A large maker of radio-controlled cars needs a standard-size steering servo, fitted at its factory and sold as a spare. A pulse from the receiver sets the angle, and a horn on the shaft pushes and pulls the steering rods. Two horns come with it, one with a single arm and one with two.

The buyer reopens the price every year and expects it to fall. No bought item may therefore tie us to one source of odd sizes. Owners replace the servo with a small screwdriver, in cars built for any standard servo. The cars run in dust and vibration, from 0 to 50 °C, but not in water.

We are a plastics moulder that also cuts small gears. Our hobs go no finer than module 0.3, and our moulds have no side cores.

| Need | Target or limit |
|---|---|
| Volume | 200,000 a year |
| Price ex works | US$2.50 |
| Tray cut-out | 41 × 20.5 mm, lead end inserted first |
| Room at the tray | 30 mm below, 25 mm above with horn |
| Tray screws | M3 on 49.5 × 10 mm; some cars 48 × 10 mm |
| Output | 25-tooth servo spline, 5.9 mm |
| Rod holes | 14 to 20 mm from the shaft |
| Supply | 4.8 to 6 V, 1 A at most; three-way 2.54 mm plug |
| Stall torque, 6 V | 3 kg·cm (0.29 N·m) |
| Lasting load | 0.5 kg at 19.3 mm |
| Side pull at shaft tip | 20 N |
| Speed, 6 V, unloaded | 60° in 0.17 s |
| Travel | ±45° on 1 to 2 ms pulses, ±90° on 0.5 to 2.5 ms |
| Free play at the shaft | 1° |
| Mass without horns | 45 g |
| Lead | 250 mm free length; survives a 10 N tug |

## Design

**What the steering asks of the shaft**

1. **Set the ratio from torque and speed together.** A 17 mm round-can motor gives 2.1 mN·m at stall and 16,400 rpm at 6 V. With 60% gear efficiency, 0.29 N·m needs at least 0.294 / (0.0021 × 0.6) = 233:1. Turning 60° in 0.17 s is 59 rpm, which allows at most 16,400 / 59 = 278:1. I choose 245:1. Stall torque is then 0.0021 × 245 × 0.6 = 0.31 N·m, and 60° takes 0.15 s.

2. **Size the bearings for the rod, not only the shaft tip.** At stall, a rod 14 mm out pulls 0.31 / 0.014 = 22 N. It pulls at mid-arm, 2 mm above the shaft tip. The teeth add about 42 N lower down.

**Fitting 245:1 into a 20 mm wide case**

3. **Four spur stages, not three.** Three equal stages need 6.3:1 each, so a 9-tooth pinion would drive a 56-tooth wheel. The case leaves 17.7 mm inside, which would force the last stage down to about module 0.3. Four stages let it be module 0.6, 10:27, with a 17.1 mm wheel. The others are 9:51 at module 0.3, 9:45 at 0.35 and 10:32 at 0.45. The first stage sits at the limit of our hobs.

4. **Fold the train into three columns.** Laid out in a row, the centres add up to 9 + 9.45 + 9.45 + 11.1 = 39 mm before any wheel radius. Instead, the first and third gears share one pin, and the second gear turns above the motor. Motor and output axes are then 20.1 mm apart.

5. **Stand the motor upright under the gear deck.** Lying down, it would need a right-angle stage. Upright, its 16 mm can fits between deck and control board, and the servo reaches 26 mm below the tray.

6. **Bridge the motor pinion with a dome.** The second gear's pin lies only 0.45 mm from the motor axis, so it cannot stand on a plain deck. A hollow dome covers the pinion and carries the pin. The second gear is a bell that runs on top of it. The first gear reaches the pinion through an opening in the dome's flat side, and drops past that flat during assembly.

**Teeth that can be moulded, and their strength at stall**

7. **Moulded plastic gears, because of the price.** Cut metal gears would be stronger, but each needs machining. At stall the output tooth carries 0.31 / 0.0081 = 38 N over 4.2 mm of face. I estimate 35 MPa on one tooth and about 51 MPa in the root notch, against a yield for acetal near 65 MPa at room temperature, but only about 50 MPa at 50 °C. Hot teeth thus have no margin at stall: they need a wider face or a stronger material, and then a test. The plastic pairs use a 25° pressure angle for thicker roots.

8. **Alternate the materials.** The first gear is PA6, the second and output gears are acetal, and the third is PA6-GF30 because its pinion carries the most. No plastic gear meshes with its own kind. The motor pinion is brass: only 0.38 mm remains between its bore and tooth roots.

9. **Hardened pins.** The output mesh's 42 N alone bends the long pin by about 42 × 5.6 × 4.45 / 10.05 = 104 N·mm. On a 1.5 mm pin that is 314 MPa, too near yield for soft rod. Standard needle rollers are hard, ground and widely sold.

**Holding the shaft and reading its angle**

10. **Two plain bearings, 9.45 mm apart.** The output gear runs on a hollow 6.2 mm journal on the deck and in a PA6 bush in the cover. At worst the bush carries 22 × 18.3 / 9.45 + 9 = 52 N, or 52 / (6 × 2.5) = 3.5 MPa. A ball bearing would reduce play, but the price does not allow it.

11. **Keep rod loads off the potentiometer.** Its shaft passes up through the journal. Joined rigidly, it would become a third bearing. A floating acetal plate with two crossed slots passes the angle and can shift 0.2 mm each way.

12. **Stops outside the commands.** A lug on the output gear meets ribs in the cover at ±100°, 10° beyond the ±90° that the brief asks for. At stall the contact carries 0.31 / 0.0058 = 53 N. The potentiometer's 220° covers the 200° between stops.

**Case, board and lead**

13. **Three PA6-GF30 case parts and four screws.** The screws, 2 × 30 mm, pass through the bottom cover and middle case into the top cover. Stepped lips locate the parts and obstruct dust. The upper lip has only 0.02 mm play a side, because it aligns the bush and pin sockets with the deck.

14. **Open tab holes, 4.6 mm wide.** Centred on 49.5 × 10 mm, they would leave only 0.05 mm beside an M3 screw on 48 × 10 mm, and an inaccurate tray might not fit. They are therefore centred on 48.9 × 10 mm, 0.3 mm nearer the case at each end. That leaves 0.5 mm beside a screw on 49.5 mm and 0.35 mm on 48 mm.

15. **One board, no inner motor wires.** Motor tabs and potentiometer legs pass through it and are soldered. It carries an M51660L servo chip, a transistor bridge and a trimmer for the centre. The three lead wires reach it in a slack curve.

16. **A soft relief moulded onto the lead.** Ears hook both sides of the end wall, and closing the case squeezes the relief from 3.5 to 3.1 mm.

**Making**

- Twelve plastic pieces are injection moulded with a straight pull; the case walls are drafted.
- Three sunken pin gates feed each plastic gear evenly, clear of teeth and thrust faces.
- Ground core pins form the running bores. General moulding scatter of about 0.1 mm would use up their play.
- The brass pinion is turned, drilled, reamed and hobbed.
- The label is die cut from film.
- Motor, potentiometer, pins, screws and lead are bought; the pins are standard needle rollers.

**Assembly and service**

1. Fit and clamp the potentiometer from below.
2. Press the pinion on the motor, insert the motor from below and screw it from above with thread locker.
3. Fit the board, with its lead already soldered, and solder the tabs and legs.
4. Press in both pins. Add the first gear, second gear, drive plate and output gear, then the third gear, whose wheel overlaps the output wheel. Grease them.
5. Press the bush into the top cover and lower the cover.
6. Seat the relief and set the centre on 1.5 ms pulses.
7. Close the bottom cover, drive the four screws and apply the label.

To replace the servo, an owner needs only a small screwdriver, for the cross-recessed horn screw and the car's own tray screws. Four screws open the case for a change of gears. The motor and potentiometer must be unsoldered.

**Check against the brief**

- **Volume:** moulding suits 200,000 a year.
- **Price:** not costed; parts and labour must be added up against US$2.50, with room for the yearly cuts. Moulded gears, plain bearings, the soldered board and four case screws serve it.
- **Bought items:** pins and screws are standard. Second sources for the servo chip, the thermal switch, the short-shaft motor and the long-legged potentiometer are still to be confirmed.
- **Cut-out:** the 40.5 × 20 mm case fits. The soft relief projects 3.5 mm, so the servo goes in tilted, lead end first; to be tested in a tray.
- **Room:** met; 26 mm below, and at most 20.9 mm above, with the single horn screwed home.
- **Tray screws:** met, with 0.5 mm to spare beside each screw on 49.5 mm and 0.35 mm on 48 mm.
- **Spline and plug:** met, standard forms: 25 teeth on 5.9 mm, and three ways at 2.54 mm.
- **Rod holes:** met, 14 to 19.3 mm.
- **Supply:** motor stall is 0.8 A; total current to be tested. Reversing at full speed can briefly draw nearly 2 × 0.8 = 1.6 A, which misses the 1 A limit. The bridge needs a current limit, unless the buyer allows such peaks.
- **Stall torque:** 0.31 N·m calculated, to be tested. It needs at least 57% gear efficiency, and more with the resistance of lead, bridge and thermal switch. At 60%, more than about 0.36 Ω in these, added to the motor's 6 / 0.8 = 7.5 Ω, brings it under 3 kg·cm.
- **Lasting load:** 0.5 × 9.81 × 0.0193 = 0.095 N·m against a 0.1 N·m rating; heating to be tested.
- **Side pull:** 20 × 16.3 / 9.45 = 34 N puts 2.3 MPa on the bush, and 20 × 6.85 = 137 N·mm puts about 7 MPa in the shaft, a seventh of acetal's yield at 50 °C; wear to be tested.
- **Speed:** 0.15 s calculated, to be tested.
- **Travel:** missed by estimate, at about 94° per millisecond. That is 4° too much, so the resistor in series with the potentiometer must be resized, to a value found by measuring the travel of the first boards. Potentiometer scatter may carry the widest command to 99.5°, barely inside the stops.
- **Free play:** missed. I estimate 1.3°, of which the teeth give 0.24°. Closer bearings would bind with moulding scatter. Even now, bores and journals at their tight limits lose all play, and at their loose limits the same estimate gives 2.4°, so the moulds must be corrected after sampling. Machined shaft bearings with 0.02 mm of play would cut their share from 0.54° to 0.16° and leave about 0.9°, to be tested. Will the buyer take 1.3° on average, or pay for them?
- **Mass:** about 40 g estimated, to be weighed.
- **Lead:** about 290 mm; the 10 N tug is to be tested.
- **Dust, vibration and temperature:** at 50 °C the output teeth have no margin at stall and must be strengthened; the rest is to be tested. There are no seals.

There is no clutch or current limit. A hard blow on the horn, or repeated stalling, can strip teeth. That stays open: the buyer must say whether a clutch or metal gears are worth their cost. A motor held at stall is another matter: it puts 6 × 0.8 = 4.8 W into a closed plastic case, which can burn fingers or catch fire. The motor's feed needs a self-resetting thermal switch against the can, since a fuse that opens at 0.8 A can add 1 Ω, too much for the stall torque. Tests must set its temperature, so that it opens at a stall but not under the lasting load at 50 °C.

The model below still lacks the thermal switch, the new resistor, stronger output teeth and a limit on the reversing current. It cannot be released before the switch is chosen and tested, the output teeth and the reversing current are settled, and the buyer has answered on free play and stripped teeth; the resistor can wait for the first boards.

design.py (build123d, millimetres) builds the pieces and their assembly, and ends with product, the parts list, where each made piece names the folder of its shop programs. Its other words: bodies: what moves as one, the first standing still; joins: how the copies of a body hold; joints: a tree, each at 0 in the pose drawn; stops: copies that meet at the end of a range; couples: gears, screws, belts and cables; cables: drawn only; order: each copy with the way it comes from, and how far; show: about six seconds of the product at work; beside: lies by the product; yearly: how many are made in a year; spec: the ratings, loads, sizes and flows of such a product; drives: what moves each axis; tools: tool points with their payload; tolerances: datums, sizes and fits that matter, by piece. Part 1 of 2:

FILE: design.py
"""Standard-size analog hobby servo, 3 kg cm, with its lead, two horns and the horn screw.

x runs across the case, y along it toward the lead, z up from the table.
The three case parts have their origin on the table, under the middle of the case.
"""

import math
from collections import namedtuple

from build123d import *


# Case
CASE_W, CASE_L, CASE_R = 20, 40.5, 1.5
WALL = 1.15
DRAFT, COVER_DRAFT, BOSS_DRAFT, DISH_DRAFT = 0.5, 1, 5, 30
EDGE_R, BLEND_R = 0.3, 0.2
BASE_Z, LOWER_SEAM_Z, UPPER_SEAM_Z = 0.8, 4.9, 26
LIP_H, LIP_PLAY, LIP_LEAD_IN = 0.7, 0.1, 0.15  # stepped lip at both seams
UPPER_LIP_PLAY = 0.02  # this lip holds the bush and the pin sockets in line with the deck
LOWER_SKIRT, UPPER_SKIRT, RIM = 0.55, 0.55, 1.15  # skirts that cover the lips, and the wall round the gear deck
LEAD_IN = 0.3
ROOT_R = 0.3  # inside corners of the mouldings

# Fits, on the diameter. Ground core pins form these bores, and the nylon sizes hold after conditioning in room air
RUNNING_PLAY = 0.03  # of the gears on their pins
JOURNAL_PLAY = 0.06  # of the output gear on the deck's journal
LOCATING_PLAY = 0.01  # of the pins in the cover and of the motor's boss in the deck
PRESS = 0.015  # of the pins in the deck and of the bush in the cover
BUSH_PLAY = 0.1  # closes a little when the bush is pressed in, and again when it is warm
PIN_BORE_BAND, JOURNAL_BAND = 0.032, 0.04  # plus or minus, on the bores for the pins and on the output's two bearings

# Case screws, 2 x 30, with their heads standing out under the corners
SCREW_X, SCREW_Y = 7.8, 18.05
SCREW_D, CASE_SCREW_L = 2, 30
SCREW_HEAD_D, SCREW_HEAD_H = 3.8, 1.66
SCREW_CLEAR_D, SCREW_PILOT_D, POST_D = 2.2, 1.6, 3.8
SCREW_WAIST_Z = (LOWER_SEAM_Z + UPPER_SEAM_Z + LIP_H) / 2  # the holes of the middle case are narrowest here
CORNERS = [(sx * SCREW_X, sy * SCREW_Y) for sx in (1, -1) for sy in (1, -1)]

# Gear train: module, teeth of pinion and wheel, pressure angle, the pinion's profile shift, which the wheel gives up, and backlash in mm.
# Backlash and running plays together leave 1.3 degrees at the output.
Stage = namedtuple("Stage", "module pinion wheel angle shift backlash")
STAGE_1 = Stage(0.3, 9, 51, 20, 0.5, 0.04)  # a hobbed brass pinion
STAGE_2 = Stage(0.35, 9, 45, 25, 0.3, 0.04)  # 25 degrees gives the plastic teeth roots that bear the stall torque
STAGE_3 = Stage(0.45, 10, 32, 25, 0.3, 0.02)
STAGE_4 = Stage(0.6, 10, 27, 25, 0.25, 0.02)
TIP_RELIEF = 0.1  # modules off the tips of the pinions
RATIO = math.prod(s.wheel / s.pinion for s in (STAGE_1, STAGE_2, STAGE_3, STAGE_4))

# The columns. The short pin stands a little beyond the motor, so that the first gear drops past the dome that carries it
OUTPUT_Y = 10.3
MIDDLE_Y = OUTPUT_Y - STAGE_4.module * (STAGE_4.pinion + STAGE_4.wheel) / 2
MOTOR_Y = MIDDLE_Y - STAGE_1.module * (STAGE_1.pinion + STAGE_1.wheel) / 2
SECOND_Y = MIDDLE_Y - STAGE_2.module * (STAGE_2.pinion + STAGE_2.wheel) / 2
SWING, OVERRUN = 90, 10  # the widest command each way, and the room beyond it to a stop
STOP_ANGLE = SWING + OVERRUN

# Top cover, outside
SHELF_Z, PLATFORM_Z, TOP_Z = 34.1, 36, 36.4
SHOULDER_Y = (-12.2, -1.7, 15.7)  # the shoulder starts to rise, reaches the platform, starts to fall
REAR_Z = 34.5
RAMP_Y, PLATFORM_Y = -16.2, -14
PLATFORM_FOOT_W, PLATFORM_W = 18.4, 17.6
PLATE_W, PLATE_Y, PLATE_R = 18, (-0.6, 17.7), 0.6
PIP_D, PIP_Z, ARCH_D = 3.9, 36.7, 5.5
LABEL_W, LABEL_L, LABEL_Y, LABEL_T = 16.1, 10.4, -7.7, 0.1
LABEL_SINK, LABEL_GAP = 0.2, 0.1
BOSS_FOOT_D, BOSS_TOP_D, BOSS_Z = 13, 11.8, 38.1
BOSS_DISH_D, BOSS_DISH, SHAFT_HOLE_D = 10.4, 0.1, 6.3
TAB_SPAN, TAB_W, TAB_T, TAB_R = 54.5, 17.8, 2.4, 1.5
MOUNT_X, MOUNT_Y, MOUNT_D, MOUNT_SLOT = 10, 48.9, 4.6, 2.6  # the wide holes take M3 screws on 49.5 x 10 and 48 x 10 trays
TAB_RIB_W, TAB_RIB_H, TAB_RIB_END = 1.1, 0.7, 26.4

# Top cover, inside
ROOF = 1.1
CEILING_Z = PLATFORM_Z - ROOF
VAULT_W = 15.4  # room under the label platform
SOCKET_BOSS_D = 3.6
BUSH_BOSS_D, BUSH_BOSS_Z = 11.2, 34.4
STOP_X, STOP_T, STOP_Z, BUTTRESS_L = 4.6, 1.1, 31, 2.2

# Gear deck of the middle case
DECK_Z, DECK_T = 22.4, 1.2
DECK_RIB_W, DECK_RIB_H = 0.9, 0.8
PAD_D, PAD_H = 4.6, 0.3  # thrust pad under the first gear
DOME_D, DOME_Z, DOME_FLAT = 5.8, 27.9, 1.5  # bridge over the motor pinion, open toward the first gear
DOME_ROOM_D, DOME_ROOM_Z = 4, 24.5
JOURNAL_D, JOURNAL_BORE, JOURNAL_Z = 6.2, 3.9, 27.8  # lower bearing of the output gear
SEAT_L, SEAT_W = 15.4, 8  # motor seat
SPOT_FACE_D, SPOT_FACE = 4.3, 0.4  # sinks the motor screws away from the second gear
POCKET_T, POCKET_H, POCKET_PLAY = 1.1, 3, 0.1  # ribs round the potentiometer

# Gear pins: needle rollers, DIN 5402
PIN_D, LONG_PIN_L, SHORT_PIN_L = 1.5, 13.8, 9.8
LONG_PIN_Z, SHORT_PIN_Z = 21, 25.3
PIN_LEAD_IN, END_PLAY = 0.15, 0.15

# Gears: the height of the lowest face, then heights from that face
WHEEL_GAP, GEAR_FLOAT = 0.5, 0.15  # between the fast wheels where they overlap, and under the pin sockets of the cover
PINION_Z, PINION_H, PINION_PRESS = 21.8, 2.4, 0.01  # the lightest press that a reamed bore keeps
GEAR_1_Z, GEAR_1_FACE = DECK_Z + PAD_H, 1
GEAR_2_Z, GEAR_2_FACE, GEAR_2_HUB_H, GEAR_2_H = GEAR_1_Z + GEAR_1_FACE + WHEEL_GAP, 1.5, 6, 9.3
BELL_D, BELL_BORE, BELL_ROOF, GEAR_2_HUB_D = 8.8, 6.4, 1.2, 5.4
GEAR_3_Z, GEAR_3_PINION_H, GEAR_3_FACE, GEAR_3_BORE_L = GEAR_2_Z + GEAR_2_FACE + WHEEL_GAP, 4.5, 2.8, 6.4
GEAR_3_HUB_D, GEAR_3_CUP_D, GEAR_3_RIM_D, GEAR_3_WEB = 7.8, 4.4, 10.6, 1.8
GEAR_1_H = GEAR_3_Z - GEAR_1_Z
SHORT_SOCKET_Z, LONG_SOCKET_Z = GEAR_2_Z + GEAR_2_H + GEAR_FLOAT, GEAR_3_Z + GEAR_3_BORE_L + GEAR_FLOAT

# Three pin gates feed each gear. They break off in dimples, clear of teeth, bores and thrust faces
GATES, GATE_D, DIMPLE_D, DIMPLE = 3, 0.6, 1.2, 0.2
GEAR_1_GATE_R, GEAR_2_GATE_R, GEAR_3_GATE_R, OUTPUT_GATE_R = 3.3, 4.2, 3, 4.1

# Output gear
OUTPUT_Z = 24.8
OUTPUT_HUB_D, OUTPUT_TEETH_Z, OUTPUT_FACE = 9.7, 25.8, 4.6
OUTPUT_RIM_D, OUTPUT_WEB = 12, 2.4
COLLAR_D, COLLAR_Z = 6.8, 34.4
LUG_W, LUG_R, LUG_Z = 2.4, 7, 33.4
SHAFT_D, SPLINE_Z, SPLINE_TOP_Z = 6, 38.6, 42.6
SPLINE_TEETH, SPLINE_D, SPLINE_ROOT_D = 25, 5.9, 5.4  # 25T standard servo spline
SPLINE_GRIP = 0.03  # the horns' sockets are this much smaller and wedge on its taper
HORN_PILOT_D, HORN_PILOT_L = 2.1, 9
BUSH_D, BUSH_H, OUTPUT_FLOAT = 9, 2.5, 0.1
BUSH_Z = COLLAR_Z + OUTPUT_FLOAT
BUSH_SEAT_Z = BUSH_Z + BUSH_H

# Drive plate: two crossed slots, on the potentiometer's flats and on a tongue in the output gear, pass the angle but no side or end load
DRIVE_D, DRIVE_Z, DRIVE_SLOT, DRIVE_WEB = 4.6, 27.9, 1.4, 0.8
DRIVE_H = 2 * DRIVE_SLOT + DRIVE_WEB
DRIVE_NIP, DRIVE_FLOAT = 0.02, 0.2  # its jaws spring this far, and it may shift this far each way
GATE_FLAT = 0.5  # sinks the gate's vestige inside the rim
TONGUE_W = 1.6

# Motor, 17 mm round can
MOTOR_D, MOTOR_L, MOTOR_Z = 17, 16, 20.5
MOTOR_BOSS_D, MOTOR_BOSS_H, MOTOR_REAR_D, MOTOR_REAR_H = 6, 1, 4.6, 1.2
MOTOR_SHAFT_D, MOTOR_SHAFT_L = 1.5, 3.7
MOTOR_SCREW_PITCH, MOTOR_SCREW_L, MOTOR_THREAD_L = 10, 4, 3
MOTOR_TAB_PITCH, MOTOR_TAB_W, MOTOR_TAB_T, MOTOR_TAB_L = 12, 1.5, 0.3, 1.7
CAN_WALL, CAN_FRONT, CAN_CAP, MAGNET_T, AIR_GAP = 0.5, 3.4, 1.5, 2, 0.3
ARMATURE_Z, ARMATURE_L, POLE_W, POLE_SHOE, POLE_SLOT, COMMUTATOR_D = -12, 7, 3.6, 1, 1.4, 3
UNIT_PLAY, UNIT_FLOAT = 0.04, 0.1  # of the shafts inside motor and potentiometer
MOTOR_SCREWS = [(s * MOTOR_SCREW_PITCH / 2, MOTOR_Y) for s in (1, -1)]

# Potentiometer, 11 mm square, on long legs
POT_W, POT_H, POT_Z = 11, 4.6, DECK_Z - DECK_T
POT_SHAFT_D, POT_FLATS, POT_SHAFT_L, POT_FLAT_L = 3.5, 2.4, 8.1, 3.6
POT_LEG_X, POT_LEG_PITCH, POT_LEG_D, POT_LEG_L = -4.8, 2.5, 0.8, 13.8
WIPER_D, WIPER_T = 8, 1.6
CLAMP_BOSS_D, CLAMP_HEAD_D, CLAMP_WASHER_T, CLAMP_SCREW_L = 4.2, 6.5, 0.5, 5
CLAMP_GAP = 0.15  # the boss ends short, so the screw's head bears on the potentiometer
CLAMP_Y = OUTPUT_Y - (POT_W + POCKET_PLAY + CLAMP_BOSS_D) / 2

# Control board
BOARD_W, BOARD_Y, BOARD_T = 17, (-18.6, 17.6), 0.8
BOARD_Z = MOTOR_Z - MOTOR_L - BOARD_T
BOARD_NOTCH_X, BOARD_NOTCH_Y, BOARD_R = 5.5, 15.7, 0.6
BOARD_BOSS_HOLE, TAB_HOLE, LEG_HOLE, WIRE_HOLE = 5, 1.7, 1, 0.8
WIRE_HOLE_AT, WIRE_HOLE_STEP = (2.9, 12.9), 1.4  # a row at 45 degrees beside the lead's line, so the wires reach it in a slack curve
WIRE_NOTCH_W, WIRE_NOTCH_Y, SOLDER_H = 6, 15.7, 0.25
TAB_HOLES = [(s * MOTOR_TAB_PITCH / 2, MOTOR_Y) for s in (1, -1)]
LEG_HOLES = [(POT_LEG_X, OUTPUT_Y + k * POT_LEG_PITCH) for k in (-1, 0, 1)]
WIRE_HOLES = [(WIRE_HOLE_AT[0] + k * WIRE_HOLE_STEP, WIRE_HOLE_AT[1] + k * WIRE_HOLE_STEP) for k in (1, 0, -1)]

# Bottom cover and strain relief
FLOOR_Z, BASE_EDGE_R = 1.8, 0.6
HEAD_RECESS_D, HEAD_PAD_D = 4.2, 5.6
LEDGE_X, LEDGE_T, LEDGE_Y, LEDGE_GAP = 7.9, 0.9, (-14, 0, 14), 0.2  # they catch the board in a knock
WIRE_D, RIBBON_WEB, LEAD_Z = 1.3, 0.7, (FLOOR_Z + LOWER_SEAM_Z) / 2
NOTCH_W, RELIEF_SQUEEZE = 6, 0.4  # closing the case squeezes the relief between the floor and the whole thickness of the end wall
RELIEF_EAR_W, RELIEF_EAR_T, RELIEF_NOSE_L, RELIEF_TIP_W, RELIEF_TIP_H = 8.4, 1, 3.5, 5.4, 2.6

# Horns, lying hub up
HORN_SOCKET, HORN_SCREW_HOLE = 3.5, 2.8
HORN_FLOOR, HORN_COUNTERBORE = 1.5, 5.2
MARK_DEPTH = 0.15
DOUBLE_T, DOUBLE_H, DOUBLE_HUB_D = 4, 7.5, 9
DOUBLE_W, DOUBLE_TIP_R, DOUBLE_TIP_Y, DOUBLE_SHOULDER_Y = 11.6, 3.6, 20.1, 13
DOUBLE_HOLES_Y, DOUBLE_HOLES_D = (14, 19.2), (2.5, 2)  # on the tapered and the shouldered arm
DOUBLE_MARK_Y, DOUBLE_MARK_D = 8.5, 4.5
SINGLE_T, SINGLE_H, SINGLE_HUB_D = 4.2, 7.8, 10
SINGLE_W, SINGLE_TIP_R, SINGLE_EDGE_R = 11.4, 3.5, 0.4
SINGLE_HOLES_Y, SINGLE_HOLE_D = (15.8, 19.3), 2.4
SINGLE_MARK_Y, SINGLE_MARK_D = 10.9, 4
SIDE_MARK_Y, SIDE_MARK_W, SIDE_MARK_H = 18.1, 1.8, 1.6
HUB_MARK_R, HUB_MARK_D, HUB_MARK_ANGLE = 4, 1.4, 65
HORN_SCREW_D, HORN_SCREW_L, HORN_SCREW_PITCH, HORN_SCREW_ROOT = 2.6, 8, 1, 1.9
HORN_HEAD_D, HORN_HEAD_H, HORN_HEAD_R = 4.6, 1.9, 1.5

# Plug: three-way servo plug, 2.54 mm pitch, keyed by two bevels
PLUG_L, PLUG_W, PLUG_T, PLUG_BEVEL = 14.1, 7.6, 2.4, 0.4
PLUG_GRIP_L, PLUG_GRIP_W, PLUG_GRIP_T, PLUG_GRIP_EDGE = 5, 7.9, 2.7, 0.1
PLUG_PITCH = 2.54
CAVITY_W, CAVITY_L, PIN_MOUTH = 1.8, 13.2, 1
LATCH_Y, LATCH_W, LATCH_L = 7.5, 1.4, 2.4
CONTACT_W, CONTACT_T, CONTACT_BOX_L, CONTACT_L = 1.7, 0.2, 6, 11.8

DOUBLE_AT = Location((28.3, 3.6, 0), (0, 0, 1))
SINGLE_AT = Location((47.1, 19.6, 0))
HORN_SCREW_AT = Pos(46, -16.8, 2.27) * Rot(Z=-3) * Rot(X=81)
PLUG_AT = Pos(-33.6, -45.7, 3.7) * Rot(Z=61) * Rot(X=20) * Rot(Y=51)

# The lead: its middle wire (x, y, z), and the roll of the ribbon (0 flat, 90 on edge)
LEAD_RUN = [
    (0.2, 30, 2.8, 0), (0.8, 36.8, 2.8, 0), (1, 42.3, 3.6, 15), (1.2, 47.7, 5.2, 45), (3.2, 54, 6.3, 70),
    (6.8, 60.6, 6.8, 90), (11.3, 65.3, 6.8, 95), (17.1, 68.3, 6.5, 90), (24.8, 69, 6, 90), (33.9, 67.3, 5.5, 100),
    (43.1, 63.3, 4.8, 100), (52.2, 57, 4, 100), (60.4, 49, 3.2, 110), (66.3, 42, 2.6, 115), (69.6, 34.7, 2.2, 85),
    (71.5, 24.9, 2, 55), (71.9, 13.5, 2, 55), (72.2, 2.4, 2, 60), (72.4, -8.3, 2, 75), (71.5, -17.1, 2, 80),
    (70.1, -23.2, 2, 85), (65.7, -28.8, 2.2, 70), (60.5, -33.7, 2.4, 60), (55.1, -38.3, 2.5, 60), (48.7, -41.7, 2.6, 75),
    (40.5, -44.4, 2.7, 105), (31.7, -46.5, 2.8, 125), (21.4, -48.9, 3, 135), (11.5, -50.4, 3, 130), (0.9, -50.9, 3, 130),
    (-9.3, -50.4, 3, 125), (-19.2, -48.5, 2.8, 135), (-27.1, -47.4, 2.6, 140),
]

ON_BASE = (Align.CENTER, Align.CENTER, Align.MIN)
HANGING = (Align.CENTER, Align.CENTER, Align.MAX)


def level(z):
    return Plane.XY.offset(z)


def lean(height, draft=DRAFT):
    """How far a drafted wall moves in over that height."""
    return height * math.tan(math.radians(draft))


def polar(radius, angle):
    return radius * math.cos(angle), radius * math.sin(angle)


def edges_at(builder, z, d=None):
    """The edges that lie at height z; with d, only the circle of about that diameter."""
    found = builder.edges().filter_by(lambda e: all(abs((e @ t).Z - z) < 0.001 for t in (0, 0.5, 1)))
    return found if d is None else found.filter_by(GeomType.CIRCLE).filter_by(lambda e: abs(2 * e.radius - d) < 0.3)


def case_outline(inset=0):
    """The plan of the case, set in by that much all round."""
    with BuildSketch() as outline:
        RectangleRounded(CASE_W - 2 * inset, CASE_L - 2 * inset, max(CASE_R - inset, 0.6))
    return outline.sketch


def case_room(inset, post_d=POST_D):
    """The plan of the room inside the case, between the four screw posts."""
    with BuildSketch() as room:
        Rectangle(CASE_W - 2 * inset, CASE_L - 2 * inset)
        with Locations(*[(x + math.copysign(post_d / 2, x), y + math.copysign(post_d / 2, y)) for x, y in CORNERS]):
            RectangleRounded(2 * post_d, 2 * post_d, post_d / 2, mode=Mode.SUBTRACT)
    return room.sketch


def drafted_room(inset, mouth_z, floor_z):
    """That room as a solid, narrowing from its mouth to its floor, which it meets in a radius."""
    narrower = lean(abs(floor_z - mouth_z))
    with BuildPart() as room:
        loft([level(mouth_z) * case_room(inset), level(floor_z) * case_room(inset + narrower, POST_D + 2 * narrower)], ruled=True)
        fillet(edges_at(room, floor_z), ROOT_R)
    return room.part


def shoulder_profile(drop=0):
    """The side view of the top cover's shoulders, lowered by drop."""
    rise, crest, fall = SHOULDER_Y
    end, foot = CASE_L / 2, UPPER_SEAM_Z - 1
    with BuildSketch(Plane.YZ) as profile:
        Polygon((-end - 1, foot), (end + 1, foot), (end + 1, REAR_Z - drop), (end, REAR_Z - drop), (fall, PLATFORM_Z - drop),
                (crest, PLATFORM_Z - drop), (rise, SHELF_Z - drop), (-end - 1, SHELF_Z - drop), align=None)
    return profile.sketch


def gear_outline(module, teeth, angle, shift, backlash, first_tooth, relief=0):
    """Involute teeth with round roots; one tooth points along first_tooth."""
    alpha = math.radians(angle)
    pitch_r = module * teeth / 2
    base_r = pitch_r * math.cos(alpha)
    tip_r = pitch_r + module * (1 + shift - relief)
    root_r = pitch_r - module * (1.25 - shift)
    foot_r = root_r + 0.25 * module
    start_r = max(foot_r, base_r)
    thickness = math.pi / 2 + 2 * shift * math.tan(alpha) - backlash / module / 2

    def half_angle(r):
        roll = math.acos(min(base_r / r, 1))
        return thickness / teeth + math.tan(alpha) - alpha - math.tan(roll) + roll

    radii = [start_r + (tip_r - start_r) * (k / 3) ** 1.3 for k in range(4)]
    step = 2 * math.pi / teeth
    rising = [polar(r, -half_angle(r)) for r in radii]
    falling = [polar(r, half_angle(r)) for r in reversed(radii)]
    with BuildLine() as tooth:
        Spline(*rising)
        Line(rising[-1], falling[0])
        Spline(*falling)
        ThreePointArc(falling[-1], polar(root_r, step / 2), polar(start_r, step - half_angle(start_r)))
    ring = Wire([edge.rotate(Axis.Z, first_tooth + 360 * n / teeth) for n in range(teeth) for edge in tooth.edges()])
    return Sketch([Face(ring)])


def pinion_outline(stage, toward):
    """The pinion of a stage, with a tooth toward its wheel."""
    return gear_outline(stage.module, stage.pinion, stage.angle, stage.shift, stage.backlash, toward, TIP_RELIEF)


def wheel_outline(stage, toward):
    """The wheel of a stage, with a gap toward its pinion."""
    return gear_outline(stage.module, stage.wheel, stage.angle, -stage.shift, stage.backlash, toward + 180 / stage.wheel)


def spline_outline(grip=0):
    """The 25T servo spline; with grip, its socket."""
    step = 2 * math.pi / SPLINE_TEETH
    tooth = [(SPLINE_ROOT_D, -0.4), (SPLINE_D, -0.1), (SPLINE_D, 0.1), (SPLINE_ROOT_D, 0.4)]
    with BuildSketch() as outline:
        Polygon(*[polar((d - grip) / 2, math.pi / 2 + (n + part) * step) for n in range(SPLINE_TEETH) for d, part in tooth], align=None)
    return outline.sketch


def peg(d, z0, z1, places=((0, 0),), draft=DRAFT, mode=Mode.ADD):
    """Drafted round bosses or holes of the part being built: d across at z0, narrowing toward z1."""
    with Locations(*[Location((x, y, z0), (0 if z1 > z0 else 180, 0, 0)) for x, y in places]):
        if draft:
            Cone(d / 2, d / 2 - lean(abs(z1 - z0), draft), abs(z1 - z0), align=ON_BASE, mode=mode)
        else:
            Cylinder(d / 2, abs(z1 - z0), align=ON_BASE, mode=mode)


def mouth(d, z, way, places=((0, 0),), size=LEAD_IN):
    """A 45 degree lead-in on holes of that diameter, which open at z and run along way (1 up, -1 down)."""
    peg(d + 2 * size, z, z + way * 2 * size, places, draft=45, mode=Mode.SUBTRACT)


def gate_places(radius):
    return [polar(radius, math.radians(-90 + 360 * n / GATES)) for n in range(GATES)]


def gate_dimples(radius, z, way):
    """The dimples for the pin gates of the gear being built, which open at z and run along way."""
    peg(DIMPLE_D, z, z + way * DIMPLE, gate_places(radius), draft=DISH_DRAFT, mode=Mode.SUBTRACT)


def running_bore(z0, z1):
    """The bore of the gear being built, with a lead-in for its pin at the lower end."""
    peg(PIN_D + RUNNING_PLAY, z0, z1, draft=0, mode=Mode.SUBTRACT)
    mouth(PIN_D + RUNNING_PLAY, z0, 1, size=PIN_LEAD_IN)


def top_rim(builder):
    """The edges where the upright walls meet the faces that look up."""
    upward = builder.faces().filter_by(lambda face: face.normal_at().Z > 0.5)
    edges = [edge for face in upward for edge in face.edges()]
    return [edge for edge in edges if sum(edge.is_same(other) for other in edges) == 1]


def make_top_cover():
    output, middle, second = (0, OUTPUT_Y), (0, MIDDLE_Y), (0, SECOND_Y)
    with BuildPart() as room:
        add(drafted_room(WALL, UPPER_SEAM_Z, PLATFORM_Z))
        extrude(shoulder_profile(ROOF), amount=CASE_W, both=True, mode=Mode.INTERSECT)
        fillet(top_rim(room), ROOT_R)
        with BuildSketch(Plane.YZ):
            Polygon((RAMP_Y + ROOF / 2, SHELF_Z - ROOF), (0, SHELF_Z - ROOF), (0, CEILING_Z), (PLATFORM_Y + ROOF / 2, CEILING_Z), align=None)
        extrude(amount=VAULT_W / 2, both=True)

    with BuildPart() as cover:
        # Body, with its end shelf and sloping shoulders
        extrude(level(UPPER_SEAM_Z) * case_outline(), amount=TOP_Z - UPPER_SEAM_Z, taper=COVER_DRAFT)
        extrude(shoulder_profile(), amount=CASE_W, both=True, mode=Mode.INTERSECT)
        fillet(top_rim(cover), EDGE_R)

        # Label platform and its ramp, with blended edges
        with BuildPart() as platform:
            with BuildSketch(level(SHELF_Z)):
                with Locations((0, RAMP_Y)):
                    Rectangle(PLATFORM_FOOT_W, -RAMP_Y, align=(Align.CENTER, Align.MIN))
            with BuildSketch(level(PLATFORM_Z)):
                with Locations((0, PLATFORM_Y)):
                    Rectangle(PLATFORM_W, -PLATFORM_Y, align=(Align.CENTER, Align.MIN))
            loft(ruled=True)
            fillet(platform.edges().filter_by(lambda e: e.center().Z > SHELF_Z + BLEND_R and e.center().Y < -BLEND_R), BLEND_R)

        # Raised plate round the shaft, with the arch at the pip and a sloping rear edge
        with BuildPart() as plate:
            with BuildSketch(level(REAR_Z - 1)):
                with Locations((0, PLATE_Y[0])):
                    RectangleRounded(PLATE_W, CASE_L / 2 - PLATE_Y[0], PLATE_R, align=(Align.CENTER, Align.MIN))
                with Locations(middle):
                    Circle(ARCH_D / 2, mode=Mode.SUBTRACT)
            extrude(amount=TOP_Z - REAR_Z + 1)
            with BuildSketch(Plane.YZ):
                Polygon((PLATE_Y[1], TOP_Z), (CASE_L / 2 - EDGE_R - 0.2, REAR_Z), (CASE_L / 2 - EDGE_R - 0.2, REAR_Z - 2),
                        (CASE_L, REAR_Z - 2), (CASE_L, TOP_Z), align=None)
            extrude(amount=CASE_W, both=True, mode=Mode.SUBTRACT)
            fillet(edges_at(plate, TOP_Z), BLEND_R)
        peg(PIP_D, PLATFORM_Z, PIP_Z, [middle], draft=BOSS_DRAFT)
        fillet(edges_at(cover, PIP_Z), BLEND_R)
        with Locations((0, LABEL_Y, PLATFORM_Z - LABEL_SINK)):
            Box(LABEL_W + 2 * LABEL_GAP, LABEL_L + 2 * LABEL_GAP, 2, align=ON_BASE, mode=Mode.SUBTRACT)

        # Shaft boss
        with Locations((*output, TOP_Z)):
            Cone(BOSS_FOOT_D / 2, BOSS_TOP_D / 2, BOSS_Z - TOP_Z, align=ON_BASE)
        fillet([e for e in cover.edges().filter_by(GeomType.CIRCLE) if BOSS_TOP_D - 0.1 < 2 * e.radius < BOSS_FOOT_D + 0.1], EDGE_R)
        peg(BOSS_DISH_D, BOSS_Z, BOSS_Z - BOSS_DISH, [output], draft=DISH_DRAFT, mode=Mode.SUBTRACT)

        # Mounting tabs, each with two open holes, blended top edges and a rib
        with BuildPart() as tabs:
            with BuildSketch(level(UPPER_SEAM_Z)):
                RectangleRounded(TAB_W, TAB_SPAN, TAB_R)
                with GridLocations(MOUNT_X, MOUNT_Y, 2, 2):
                    Circle(MOUNT_D / 2, mode=Mode.SUBTRACT)
                with GridLocations(MOUNT_X, TAB_SPAN, 2, 2):
                    Rectangle(MOUNT_SLOT, TAB_SPAN - MOUNT_Y, mode=Mode.SUBTRACT)
            extrude(amount=TAB_T, taper=COVER_DRAFT)
            fillet(tabs.edges().group_by(Axis.Z)[-1], BLEND_R)
        with BuildSketch(Plane.YZ):
            tab_top, root = UPPER_SEAM_Z + TAB_T, CASE_L / 2 - EDGE_R
            Polygon((-TAB_RIB_END, tab_top), (TAB_RIB_END, tab_top), (root, tab_top + TAB_RIB_H), (-root, tab_top + TAB_RIB_H), align=None)
        extrude(amount=TAB_RIB_W / 2, both=True)

        # Gear room, lip and screw pilots
        add(room.part, mode=Mode.SUBTRACT)
        extrude(level(UPPER_SEAM_Z) * case_outline(UPPER_SKIRT), amount=LIP_H, mode=Mode.SUBTRACT)
        peg(SCREW_PILOT_D, UPPER_SEAM_Z, SCREW_HEAD_H + CASE_SCREW_L + 1, CORNERS, draft=0, mode=Mode.SUBTRACT)
        mouth(SCREW_PILOT_D, UPPER_SEAM_Z + LIP_H, 1, CORNERS)

        # Pin sockets and the seat of the bush
        for place, z, top in ((middle, LONG_SOCKET_Z, LONG_PIN_Z + LONG_PIN_L), (second, SHORT_SOCKET_Z, SHORT_PIN_Z + SHORT_PIN_L)):
            peg(SOCKET_BOSS_D, CEILING_Z, z, [place], draft=COVER_DRAFT)
            peg(PIN_D + LOCATING_PLAY, z, top + END_PLAY, [place], draft=0, mode=Mode.SUBTRACT)
            mouth(PIN_D + LOCATING_PLAY, z, 1, [place], PIN_LEAD_IN)
        peg(BUSH_BOSS_D, CEILING_Z, BUSH_BOSS_Z, [output], draft=BOSS_DRAFT)
        peg(BUSH_D - PRESS, BUSH_BOSS_Z, BUSH_SEAT_Z, [output], draft=0, mode=Mode.SUBTRACT)
        mouth(BUSH_D - PRESS, BUSH_BOSS_Z, 1, [output])
        peg(SHAFT_HOLE_D, BUSH_SEAT_Z, BOSS_Z, [output], draft=0, mode=Mode.SUBTRACT)

        # The two ribs that stop the lug of the output gear, each with a buttress
        with BuildSketch(level(CEILING_Z)):
            with Locations(Location(output, -OVERRUN) * Pos(STOP_X, -LUG_W / 2)):
                Rectangle((CASE_W - WALL) / 2 - STOP_X, STOP_T, align=(Align.MIN, Align.MAX))
                Rectangle(STOP_T, BUTTRESS_L, align=(Align.MIN, Align.MAX))
            mirror(about=Plane.YZ)
        extrude(amount=STOP_Z - CEILING_Z, taper=DRAFT)
    return cover.part


def pinion_room():
    """The hollow in deck and dome round the motor pinion. It breaks through the dome's flat, where the first gear meshes."""
    with BuildPart() as room:
        peg(DOME_ROOM_D, MOTOR_Z, DOME_ROOM_Z, [(0, MOTOR_Y)], draft=COVER_DRAFT)
    return room.part


def make_middle_case():
    output, middle, second, motor, clamp = ((0, y) for y in (OUTPUT_Y, MIDDLE_Y, SECOND_Y, MOTOR_Y, CLAMP_Y))
    lip_top = UPPER_SEAM_Z + LIP_H
    with BuildPart() as case:
        extrude(level(LOWER_SEAM_Z) * case_outline(), amount=UPPER_SEAM_Z - LOWER_SEAM_Z, taper=DRAFT)

        # Lips, the motor room below the deck and the gear tray above it
        extrude(level(UPPER_SEAM_Z) * case_outline(UPPER_SKIRT + UPPER_LIP_PLAY), amount=LIP_H)
        chamfer(case.edges().group_by(Axis.Z)[-1], LIP_LEAD_IN)
        extrude(level(LOWER_SEAM_Z) * case_outline(LOWER_SKIRT), amount=LIP_H, mode=Mode.SUBTRACT)
        with Locations((0, CASE_L / 2 - LOWER_SKIRT, LOWER_SEAM_Z)):  # the wall stays whole over the strain relief
            Box(NOTCH_W - 2 * LIP_PLAY, WALL, LIP_H, align=(Align.CENTER, Align.MAX, Align.MIN))
        add(drafted_room(WALL, LOWER_SEAM_Z, POT_Z), mode=Mode.SUBTRACT)
        add(drafted_room(RIM, lip_top, DECK_Z), mode=Mode.SUBTRACT)

        # On the deck: journal with its ribs, thrust pad and dome
        peg(JOURNAL_D + 2 * lean(OUTPUT_Z - DECK_Z), DECK_Z, JOURNAL_Z, [output])
        chamfer(case.edges().group_by(Axis.Z)[-1], PIN_LEAD_IN)
        with BuildSketch(level(DECK_Z)):
            with Locations(output):
                Rectangle(CASE_W - RIM, DECK_RIB_W)
                Rectangle(DECK_RIB_W, (CASE_L - RIM) / 2 - OUTPUT_Y, align=(Align.CENTER, Align.MIN))
        extrude(amount=DECK_RIB_H)
        peg(PAD_D, DECK_Z, GEAR_1_Z, [middle], draft=BOSS_DRAFT)
        with BuildSketch(level(DECK_Z)):
            with Locations(second):
                Circle(DOME_D / 2)
            with Locations((0, SECOND_Y + DOME_FLAT)):
                Rectangle(DOME_D, DOME_D, align=(Align.CENTER, Align.MIN), mode=Mode.SUBTRACT)
        extrude(amount=DOME_Z - DECK_Z, taper=DRAFT)

        # Under the deck: motor seat, potentiometer pocket and the boss of its screw
        with BuildSketch(level(POT_Z)):
            with Locations(motor):
                SlotOverall(SEAT_L, SEAT_W)
            with Locations(middle):
                Circle(PAD_D / 2)
        extrude(amount=MOTOR_Z - POT_Z)
        with BuildSketch(level(POT_Z)):
            with Locations(output):
                RectangleRounded(POT_W + POCKET_PLAY + 2 * POCKET_T, POT_W + POCKET_PLAY + 2 * POCKET_T, POCKET_T)
        extrude(amount=-POCKET_H, taper=DRAFT)
        with BuildSketch(level(POT_Z - POCKET_H)):
            with Locations(output):
                Rectangle(POT_W + POCKET_PLAY + 2 * lean(POCKET_H), POT_W + POCKET_PLAY + 2 * lean(POCKET_H))
        extrude(amount=POCKET_H, taper=DRAFT, mode=Mode.SUBTRACT)
        chamfer([e for e in case.edges().filter_by_position(Axis.Z, POT_Z - POCKET_H - 0.01, POT_Z - POCKET_H + 0.01)
                 if (e.center() - Vector(*output, POT_Z - POCKET_H)).length < (POT_W + POCKET_T) / 2], LIP_LEAD_IN)
        peg(CLAMP_BOSS_D - POCKET_PLAY, POT_Z, POT_Z - POT_H + CLAMP_GAP, [clamp])

        # Bores
        peg(SCREW_PILOT_D, POT_Z - POT_H, DECK_Z, [clamp], draft=0, mode=Mode.SUBTRACT)
        mouth(SCREW_PILOT_D, POT_Z - POT_H + CLAMP_GAP, 1, [clamp])
        peg(JOURNAL_BORE, POT_Z, JOURNAL_Z, [output], mode=Mode.SUBTRACT)
        mouth(JOURNAL_BORE, POT_Z, 1, [output])
        peg(MOTOR_BOSS_D + LOCATING_PLAY, MOTOR_Z, MOTOR_Z + MOTOR_BOSS_H + END_PLAY, [motor], draft=0, mode=Mode.SUBTRACT)
        mouth(MOTOR_BOSS_D + LOCATING_PLAY, MOTOR_Z, 1, [motor], PIN_LEAD_IN)
        add(pinion_room(), mode=Mode.SUBTRACT)
        peg(SCREW_CLEAR_D, MOTOR_Z, DECK_Z, MOTOR_SCREWS, draft=0, mode=Mode.SUBTRACT)
        peg(SPOT_FACE_D, DECK_Z, DECK_Z - SPOT_FACE, MOTOR_SCREWS, draft=0, mode=Mode.SUBTRACT)
        for place, top, floor in ((middle, GEAR_1_Z, LONG_PIN_Z), (second, DOME_Z, SHORT_PIN_Z)):
            peg(PIN_D - PRESS, top, floor, [place], draft=0, mode=Mode.SUBTRACT)
            mouth(PIN_D - PRESS, top, -1, [place], PIN_LEAD_IN)

        # Screw holes, cored from both ends
        for end in (LOWER_SEAM_Z, lip_top):
            peg(SCREW_CLEAR_D + 2 * lean(lip_top - SCREW_WAIST_Z), end, SCREW_WAIST_Z, CORNERS, mode=Mode.SUBTRACT)
    return case.part


def make_bottom_cover():
    lip_top = LOWER_SEAM_Z + LIP_H
    with BuildPart() as cover:
        extrude(level(LOWER_SEAM_Z) * case_outline(), amount=BASE_Z - LOWER_SEAM_Z, taper=COVER_DRAFT)
        fillet(cover.edges().group_by(Axis.Z)[0], BASE_EDGE_R)

        # Lip and room
        extrude(level(LOWER_SEAM_Z) * case_outline(LOWER_SKIRT + LIP_PLAY), amount=LIP_H)
        chamfer(cover.edges().group_by(Axis.Z)[-1], LIP_LEAD_IN)
        add(drafted_room(WALL, lip_top, FLOOR_Z), mode=Mode.SUBTRACT)

        # Open corner recesses for the screw heads, with a pad over each
        with BuildSketch(level(FLOOR_Z)):
            add(case_outline(LOWER_SKIRT))
            add(case_room(0, HEAD_PAD_D), mode=Mode.SUBTRACT)
        extrude(amount=SCREW_HEAD_H - BASE_Z)
        with BuildSketch(level(0)):
            Rectangle(CASE_W + 1, CASE_L + 1)
            add(case_room(-0.5, HEAD_RECESS_D), mode=Mode.SUBTRACT)
        extrude(amount=SCREW_HEAD_H, mode=Mode.SUBTRACT)
        peg(SCREW_CLEAR_D + 2 * lean(lip_top), lip_top, 0, CORNERS, mode=Mode.SUBTRACT)

        # Ledges under the board and the notch for the strain relief
        with BuildSketch(level(FLOOR_Z)):
            reach = (CASE_W - WALL) / 2
            with Locations(*[(0, y) for y in LEDGE_Y]):
                with GridLocations(LEDGE_X + reach, 0, 2, 1):
                    Rectangle(reach - LEDGE_X, LEDGE_T)
        extrude(amount=BOARD_Z - LEDGE_GAP - FLOOR_Z, taper=DRAFT)
        with BuildSketch(level(lip_top)):
            with Locations((0, CASE_L / 2)):
                Rectangle(NOTCH_W + 2 * lean(lip_top - FLOOR_Z), 3 * WALL)
        extrude(amount=FLOOR_Z - lip_top, taper=DRAFT, mode=Mode.SUBTRACT)
    return cover.part


def make_label():
    with BuildPart() as label:
        with BuildSketch():
            RectangleRounded(LABEL_W, LABEL_L, EDGE_R)
        extrude(amount=LABEL_T)
    return label.part


def make_motor_pinion():
    """Brass, pressed on the motor shaft"""
    with BuildPart() as pinion:
        extrude(pinion_outline(STAGE_1, 0), amount=PINION_H)
        peg(MOTOR_SHAFT_D - PINION_PRESS, 0, PINION_H, draft=0, mode=Mode.SUBTRACT)
        mouth(MOTOR_SHAFT_D - PINION_PRESS, 0, 1, size=PIN_LEAD_IN)
    return pinion.part


def make_first_gear():
    """Lowest on the long pin"""
    with BuildPart() as gear:
        extrude(wheel_outline(STAGE_1, -90), amount=GEAR_1_FACE)
        extrude(pinion_outline(STAGE_2, -90), amount=GEAR_1_H)
        running_bore(0, GEAR_1_H)
        gate_dimples(GEAR_1_GATE_R, 0, 1)
    return gear.part


def make_second_gear():
    """A bell that runs on top of the dome"""
    seat = DOME_Z - GEAR_2_Z
    with BuildPart() as gear:
        extrude(wheel_outline(STAGE_2, 90), amount=GEAR_2_FACE)
        peg(BELL_D, GEAR_2_FACE, seat + BELL_ROOF, draft=COVER_DRAFT)
        fillet(gear.edges().group_by(Axis.Z)[-1], BELL_ROOF / 2)
        peg(GEAR_2_HUB_D, seat + BELL_ROOF, GEAR_2_HUB_H, draft=COVER_DRAFT)
        extrude(level(GEAR_2_HUB_H) * pinion_outline(STAGE_3, 90), amount=GEAR_2_H - GEAR_2_HUB_H)
        peg(BELL_BORE, 0, seat, draft=COVER_DRAFT, mode=Mode.SUBTRACT)
        fillet(edges_at(gear, GEAR_2_FACE, BELL_D) + edges_at(gear, seat + BELL_ROOF, GEAR_2_HUB_D) + edges_at(gear, seat, BELL_BORE), ROOT_R)
        running_bore(seat, GEAR_2_H)
        gate_dimples(GEAR_2_GATE_R, 0, 1)
    return gear.part


def make_third_gear():
    """On top of the first gear, with its pinion pointing down; the cover's pin socket reaches into the cup in its hub"""
    web_top, top = GEAR_3_PINION_H + GEAR_3_WEB, GEAR_3_PINION_H + GEAR_3_FACE
    with BuildPart() as gear:
        extrude(pinion_outline(STAGE_4, 90), amount=GEAR_3_PINION_H)
        extrude(level(GEAR_3_PINION_H) * wheel_outline(STAGE_3, -90), amount=GEAR_3_FACE)
        peg(GEAR_3_RIM_D, top, web_top, draft=BOSS_DRAFT, mode=Mode.SUBTRACT)
        peg(GEAR_3_HUB_D, web_top, top, draft=BOSS_DRAFT)
        fillet(edges_at(gear, web_top), ROOT_R)
        peg(GEAR_3_CUP_D, top, GEAR_3_BORE_L, draft=BOSS_DRAFT, mode=Mode.SUBTRACT)
        running_bore(0, GEAR_3_BORE_L)
        gate_dimples(GEAR_3_GATE_R, top, -1)
    return gear.part


def make_output_gear():
    teeth, seat, collar, lug, spline, top = (z - OUTPUT_Z for z in (OUTPUT_TEETH_Z, JOURNAL_Z, COLLAR_Z, LUG_Z, SPLINE_Z, SPLINE_TOP_Z))
    web = teeth + (OUTPUT_FACE - OUTPUT_WEB) / 2
    with BuildPart() as gear:
        # Spline, with a chamfered tip
        extrude(level(spline) * spline_outline(), amount=top - spline, taper=DRAFT)
        with Locations((0, 0, spline)):
            Cone(SPLINE_D / 2 - LEAD_IN + top - spline, SPLINE_D / 2 - LEAD_IN, top - spline, align=ON_BASE, mode=Mode.INTERSECT)

        # Wheel, cored from both faces, with its hub, collar and journal
        extrude(level(teeth) * wheel_outline(STAGE_4, -90), amount=OUTPUT_FACE)
        peg(OUTPUT_RIM_D, teeth, web, draft=BOSS_DRAFT, mode=Mode.SUBTRACT)
        peg(OUTPUT_RIM_D, teeth + OUTPUT_FACE, web + OUTPUT_WEB, draft=BOSS_DRAFT, mode=Mode.SUBTRACT)
        peg(OUTPUT_HUB_D, web, 0, draft=COVER_DRAFT)
        peg(COLLAR_D, web + OUTPUT_WEB, collar)
        fillet(edges_at(gear, web) + edges_at(gear, web + OUTPUT_WEB), ROOT_R)
        gate_dimples(OUTPUT_GATE_R, 0, 1)
        peg(SHAFT_D, collar, spline)

        # Stop lug
        with BuildSketch(level(web)):
            Rectangle(LUG_W + 2 * lean(lug - web), LUG_R, align=(Align.CENTER, Align.MIN))
        extrude(amount=lug - web, taper=DRAFT)

        # Lower bearing, and the room for the drive plate with the tongue across its roof
        peg(JOURNAL_D + JOURNAL_PLAY, 0, seat, mode=Mode.SUBTRACT)
        mouth(JOURNAL_D + JOURNAL_PLAY, 0, 1)
        roof = DRIVE_Z + DRIVE_H + DRIVE_FLOAT - OUTPUT_Z
        peg(DRIVE_D + 2 * DRIVE_FLOAT + 2 * lean(roof - seat), seat, roof, mode=Mode.SUBTRACT)
        with BuildPart() as tongue:
            with Locations((0, 0, roof)):
                Box(JOURNAL_D, TONGUE_W, DRIVE_SLOT, align=HANGING)
            chamfer(tongue.edges().group_by(Axis.Z)[0], PIN_LEAD_IN)

        # Pilot for the horn screw
        peg(HORN_PILOT_D, top, top - HORN_PILOT_L, mode=Mode.SUBTRACT)
    return gear.part


def make_drive_plate():
    """Couples the potentiometer to the output gear and floats between them"""
    with BuildPart() as plate:
        Cylinder(DRIVE_D / 2, DRIVE_H, align=ON_BASE)
        chamfer(plate.edges().filter_by(GeomType.CIRCLE), PIN_LEAD_IN)
        for plane, width, z, way in ((Plane.XZ, POT_FLATS, 0, 1), (Plane.YZ, TONGUE_W, DRIVE_H, -1)):
            half = (width - DRIVE_NIP) / 2
            side = [(half + PIN_LEAD_IN, z), (half, z + way * PIN_LEAD_IN), (half, z + way * DRIVE_SLOT)]
            with BuildSketch(plane):
                Polygon(*side, *[(-u, v) for u, v in reversed(side)], align=None)
            extrude(amount=DRIVE_D, both=True, mode=Mode.SUBTRACT)
        with Locations((0, DRIVE_D / 2 - GATE_FLAT, 0)):
            Box(DRIVE_D, DRIVE_D, DRIVE_H, align=(Align.CENTER, Align.MIN, Align.MIN), mode=Mode.SUBTRACT)
    return plate.part


def make_output_bush():
    """Upper bearing of the output gear, pressed into the cover"""
    with BuildPart() as bush:
        Cylinder(BUSH_D / 2, BUSH_H, align=ON_BASE)
        chamfer(bush.edges().group_by(Axis.Z)[-1], LEAD_IN)
        peg(SHAFT_D + BUSH_PLAY, 0, BUSH_H, mode=Mode.SUBTRACT)
        mouth(SHAFT_D + BUSH_PLAY, 0, 1, size=PIN_LEAD_IN)
    return bush.part


def ribbon_section():
    """The three wires of the lead and the webs between them."""
    with BuildSketch() as section:
        Rectangle(2 * WIRE_D, RIBBON_WEB)
        for side in (1, 0, -1):
            with Locations((side * WIRE_D, 0)):
                Circle(WIRE_D / 2)
    return section.sketch


def make_strain_relief():
    """Moulded onto the lead, to which it bonds; its ears hook the wall. Its origin lies on the lead, in the outer face of the case"""
    half = (LOWER_SEAM_Z - FLOOR_Z + RELIEF_SQUEEZE) / 2
    side = [(RELIEF_EAR_W / 2, -WALL - RELIEF_EAR_T), (RELIEF_EAR_W / 2, -WALL), (NOTCH_W / 2, -WALL), (NOTCH_W / 2, 0),
            (RELIEF_EAR_W / 2, 0), (RELIEF_EAR_W / 2, RELIEF_EAR_T), (RELIEF_TIP_W / 2, RELIEF_NOSE_L)]
    with BuildPart() as relief:
        with BuildSketch():
            Polygon(*side, *[(-x, y) for x, y in reversed(side)], align=None)
        extrude(amount=half, both=True, taper=COVER_DRAFT)
        with BuildSketch(Plane.YZ):
            for way in (1, -1):
                Polygon(*[(RELIEF_EAR_T, way * half), (RELIEF_NOSE_L, way * RELIEF_TIP_H / 2), (RELIEF_NOSE_L, way * half)][::way], align=None)
        extrude(amount=RELIEF_EAR_W, both=True, mode=Mode.SUBTRACT)
        extrude(Plane.XZ * ribbon_section(), amount=2 * RELIEF_NOSE_L, both=True, mode=Mode.SUBTRACT)
    return relief.part

def horn_hub(horn, hub_d, thickness, height):
    """The splined hub of the horn being built, with the hole and the counterbore for the horn screw."""
    floor = height - HORN_SOCKET
    peg(hub_d, thickness, height, draft=COVER_DRAFT)
    fillet(edges_at(horn, height) + edges_at(horn, thickness, hub_d), BLEND_R)
    extrude(level(height) * spline_outline(SPLINE_GRIP), amount=-HORN_SOCKET, taper=DRAFT, mode=Mode.SUBTRACT)
    peg(HORN_SCREW_HOLE, 0, floor, draft=0, mode=Mode.SUBTRACT)
    peg(HORN_COUNTERBORE, 0, floor - HORN_FLOOR, draft=COVER_DRAFT, mode=Mode.SUBTRACT)


def arm_outline(root, root_r, tip, tip_r):
    """An arm along y that tapers from a round root to a round tip."""
    way = math.copysign(1, tip - root)
    slope = (root_r - tip_r) / abs(tip - root)
    across, along = way * math.sqrt(1 - slope**2), way * slope
    with BuildSketch() as arm:
        with BuildLine():
            ThreePointArc((-root_r * across, root + root_r * along), (0, root - way * root_r), (root_r * across, root + root_r * along))
            Line((root_r * across, root + root_r * along), (tip_r * across, tip + tip_r * along))
            ThreePointArc((tip_r * across, tip + tip_r * along), (0, tip + way * tip_r), (-tip_r * across, tip + tip_r * along))
            Line((-tip_r * across, tip + tip_r * along), (-root_r * across, root + root_r * along))
        make_face()
    return arm.sketch


def make_double_horn():
    half = DOUBLE_W / 2
    with BuildPart() as horn:
        with BuildSketch(level(DOUBLE_T)):
            add(arm_outline(0, half, -DOUBLE_TIP_Y, DOUBLE_TIP_R))
            add(arm_outline(DOUBLE_SHOULDER_Y, half, DOUBLE_TIP_Y, DOUBLE_TIP_R))
            Rectangle(DOUBLE_W, DOUBLE_SHOULDER_Y, align=(Align.CENTER, Align.MIN))
        extrude(amount=-DOUBLE_T, taper=COVER_DRAFT)
        horn_hub(horn, DOUBLE_HUB_D, DOUBLE_T, DOUBLE_H)
        for way, d in zip((-1, 1), DOUBLE_HOLES_D):
            peg(d, DOUBLE_T, 0, [(0, way * y) for y in DOUBLE_HOLES_Y], mode=Mode.SUBTRACT)
        peg(DOUBLE_MARK_D, DOUBLE_T, DOUBLE_T - MARK_DEPTH, [(0, DOUBLE_MARK_Y), (0, -DOUBLE_MARK_Y)], draft=0, mode=Mode.SUBTRACT)
    return horn.part


def make_single_horn():
    outline = level(SINGLE_EDGE_R) * arm_outline(0, SINGLE_W / 2, -SINGLE_HOLES_Y[1], SINGLE_TIP_R)
    with BuildPart() as horn:
        extrude(outline, amount=SINGLE_T - SINGLE_EDGE_R, taper=COVER_DRAFT)
        fillet(horn.edges().group_by(Axis.Z)[-1], SINGLE_EDGE_R)
        extrude(horn.faces().sort_by(Axis.Z)[0], amount=SINGLE_EDGE_R, taper=DISH_DRAFT)
        horn_hub(horn, SINGLE_HUB_D, SINGLE_T, SINGLE_H)
        peg(SINGLE_HOLE_D, SINGLE_T, 0, [(0, -y) for y in SINGLE_HOLES_Y], mode=Mode.SUBTRACT)
        peg(SINGLE_MARK_D, SINGLE_T, SINGLE_T - MARK_DEPTH, [(0, -SINGLE_MARK_Y)], draft=0, mode=Mode.SUBTRACT)
        marks = [polar(HUB_MARK_R, math.radians(90 + s * HUB_MARK_ANGLE)) for s in (1, -1)]
        peg(HUB_MARK_D, SINGLE_H, SINGLE_H - MARK_DEPTH, marks, draft=0, mode=Mode.SUBTRACT)

        # Arched moulding mark on one flank, near the tip
        flank = math.degrees(math.asin((SINGLE_W / 2 - SINGLE_TIP_R) / SINGLE_HOLES_Y[1]))
        with BuildSketch(Plane(Rot(Z=-flank) * Plane.YZ.offset(SINGLE_W / 2).location)):
            with Locations((-SIDE_MARK_Y, SINGLE_EDGE_R)):
                Ellipse(SIDE_MARK_W / 2, SIDE_MARK_H)
                Rectangle(SIDE_MARK_W, SIDE_MARK_H, align=(Align.CENTER, Align.MIN), mode=Mode.INTERSECT)
        extrude(amount=MARK_DEPTH / 2, both=True)
    return horn.part


def board_corners():
    """The outline of the control board, with notches for the screw posts and the lead."""
    front, rear = BOARD_Y
    side = [(BOARD_NOTCH_X, front), (BOARD_NOTCH_X, -BOARD_NOTCH_Y), (BOARD_W / 2, -BOARD_NOTCH_Y), (BOARD_W / 2, BOARD_NOTCH_Y),
            (BOARD_NOTCH_X, BOARD_NOTCH_Y), (BOARD_NOTCH_X, rear), (WIRE_NOTCH_W / 2, rear), (WIRE_NOTCH_W / 2, WIRE_NOTCH_Y)]
    return side + [(-x, y) for x, y in reversed(side)]


def make_control_board():
    """The bare board"""
    with BuildPart() as board:
        with BuildSketch() as outline:
            Polygon(*board_corners(), align=None)
            fillet(outline.vertices(), BOARD_R)
            for d, places in ((BOARD_BOSS_HOLE, [(0, MOTOR_Y)]), (TAB_HOLE, TAB_HOLES), (LEG_HOLE, LEG_HOLES), (WIRE_HOLE, WIRE_HOLES)):
                with Locations(*places):
                    Circle(d / 2, mode=Mode.SUBTRACT)
        extrude(amount=BOARD_T)
    return board.part


# Bought parts, to their catalogue sizes

def make_motor():
    """Can, magnet and brush cap, with the front face at z = 0"""
    with BuildPart() as motor:
        Cylinder(MOTOR_D / 2, MOTOR_L, align=HANGING)
        fillet(motor.edges().group_by(Axis.Z)[-1], 2 * EDGE_R)
        peg(MOTOR_BOSS_D, 0, MOTOR_BOSS_H, draft=0)
        peg(MOTOR_REAR_D, -MOTOR_L, -MOTOR_L - MOTOR_REAR_H, draft=0)
        with Locations((0, 0, -MOTOR_L)):
            with GridLocations(MOTOR_TAB_PITCH, 0, 2, 1):
                Box(MOTOR_TAB_T, MOTOR_TAB_W, MOTOR_TAB_L, align=HANGING)
        peg(MOTOR_D - 2 * (CAN_WALL + MAGNET_T), -CAN_FRONT, CAN_CAP - MOTOR_L, draft=0, mode=Mode.SUBTRACT)
        peg(MOTOR_SHAFT_D + UNIT_PLAY, MOTOR_BOSS_H, -MOTOR_L - CAN_WALL, draft=0, mode=Mode.SUBTRACT)
        peg(SCREW_D, 0, -MOTOR_THREAD_L, [(x, 0) for x, _ in MOTOR_SCREWS], draft=0, mode=Mode.SUBTRACT)
    return motor.part


def make_motor_rotor():
    """Shaft, three-pole armature and commutator"""
    radius = MOTOR_D / 2 - CAN_WALL - MAGNET_T - AIR_GAP
    with BuildPart() as rotor:
        peg(MOTOR_SHAFT_D, MOTOR_SHAFT_L, -MOTOR_L - CAN_WALL, draft=0)
        chamfer(rotor.edges().group_by(Axis.Z)[-1], PIN_LEAD_IN)
        with BuildSketch(level(ARMATURE_Z)):
            Circle(radius)
            Circle(radius - POLE_SHOE, mode=Mode.SUBTRACT)
            with PolarLocations(radius, 3, start_angle=60):
                Rectangle(3 * POLE_SHOE, POLE_SLOT, mode=Mode.SUBTRACT)
            with PolarLocations(0, 3):
                Rectangle(radius - POLE_SHOE / 2, POLE_W, align=(Align.MIN, Align.CENTER))
        extrude(amount=ARMATURE_L)
        peg(COMMUTATOR_D, -CAN_FRONT - UNIT_FLOAT, CAN_CAP + UNIT_FLOAT - MOTOR_L, draft=0)
    return rotor.part


def make_potentiometer():
    """Body and three legs, with the face that bears on the deck at z = 0"""
    with BuildPart() as pot:
        with BuildSketch():
            RectangleRounded(POT_W, POT_W, 2 * EDGE_R)
        extrude(amount=-POT_H)
        peg(POT_LEG_D, -POT_H, -POT_H - POT_LEG_L, [(x, y - OUTPUT_Y) for x, y in LEG_HOLES], draft=0)
        peg(WIPER_D + 2 * AIR_GAP, (WIPER_T - POT_H + UNIT_FLOAT) / 2, (-WIPER_T - POT_H - UNIT_FLOAT) / 2, draft=0, mode=Mode.SUBTRACT)
        peg(POT_SHAFT_D + UNIT_PLAY, 0, -POT_H, draft=0, mode=Mode.SUBTRACT)
    return pot.part


def make_potentiometer_shaft():
    """Shaft with two flats, and the wiper's carrier"""
    with BuildPart() as shaft:
        with BuildSketch(level(POT_SHAFT_L - POT_FLAT_L)):
            Circle(POT_SHAFT_D / 2)
            Rectangle(POT_FLATS, 2 * POT_SHAFT_D, mode=Mode.INTERSECT)
        extrude(amount=POT_FLAT_L)
        chamfer(shaft.edges().group_by(Axis.Z)[-1], PIN_LEAD_IN)
        peg(POT_SHAFT_D, -POT_H + LEAD_IN, POT_SHAFT_L - POT_FLAT_L, draft=0)
        peg(WIPER_D, (WIPER_T - POT_H) / 2, (-WIPER_T - POT_H) / 2, draft=0)
    return shaft.part


def needle_roller(length):
    with BuildPart() as pin:
        Cylinder(PIN_D / 2, length, align=ON_BASE)
        chamfer(pin.edges().filter_by(GeomType.CIRCLE), PIN_LEAD_IN)
    return pin.part


def make_long_pin():
    return needle_roller(LONG_PIN_L)


def make_short_pin():
    return needle_roller(SHORT_PIN_L)


def pan_screw(d, length, head_d, head_h, point, crown=0.9):
    """A cross-recessed pan head screw; point is the length of its tapered end, crown the radius of its head's edge."""
    with BuildPart() as screw:
        with BuildSketch(Plane.XZ) as profile:
            Polygon((0, -length), (d / 2 - point / 2, -length), (d / 2, point - length), (d / 2, 0), (head_d / 2, 0), (head_d / 2, head_h), (0, head_h), align=None)
            fillet(profile.vertices().group_by(Axis.Y)[-1].sort_by(Axis.X)[-1], crown)
        revolve(axis=Axis.Z)
        for plane in (Plane.XZ, Plane.YZ):
            with BuildSketch(plane):
                Polygon((-0.55 * d, head_h), (-0.15 * d, 0.2 * head_h), (0.15 * d, 0.2 * head_h), (0.55 * d, head_h), align=None)
            extrude(amount=0.13 * d, both=True, mode=Mode.SUBTRACT)
    return screw.part


def make_case_screw():
    return pan_screw(SCREW_D, CASE_SCREW_L, SCREW_HEAD_D, SCREW_HEAD_H, 1.6)


def make_motor_screw():
    return pan_screw(SCREW_D, MOTOR_SCREW_L, 4, 1.6, 0.3, 0.8)  # ISO 7045 M2


def make_clamp_screw():
    """Its washer head reaches over the potentiometer"""
    with BuildPart() as screw:
        add(pan_screw(SCREW_D, CLAMP_SCREW_L, SCREW_HEAD_D, SCREW_HEAD_H, 0.6))
        Cylinder(CLAMP_HEAD_D / 2, CLAMP_WASHER_T, align=ON_BASE)
    return screw.part


def make_horn_screw():
    crest, root, pitch = HORN_SCREW_D / 2 + 0.1, HORN_SCREW_ROOT / 2, HORN_SCREW_PITCH
    with BuildPart() as turn:
        with BuildSketch(Plane.XZ) as groove:
            Polygon((root, -0.2 * pitch), (crest, -0.47 * pitch), (crest, 0.47 * pitch), (root, 0.2 * pitch), align=None)
        sweep(groove.sketch, Edge.make_helix(pitch, pitch, root), is_frenet=True)
    with BuildPart() as screw:
        add(pan_screw(HORN_SCREW_D, HORN_SCREW_L, HORN_HEAD_D, HORN_HEAD_H, 2, HORN_HEAD_R))
        for k in range(2, round(HORN_SCREW_L / pitch) + 1):
            with Locations((0, 0, -k * pitch)):
                add(turn.part, mode=Mode.SUBTRACT)
    return screw.part
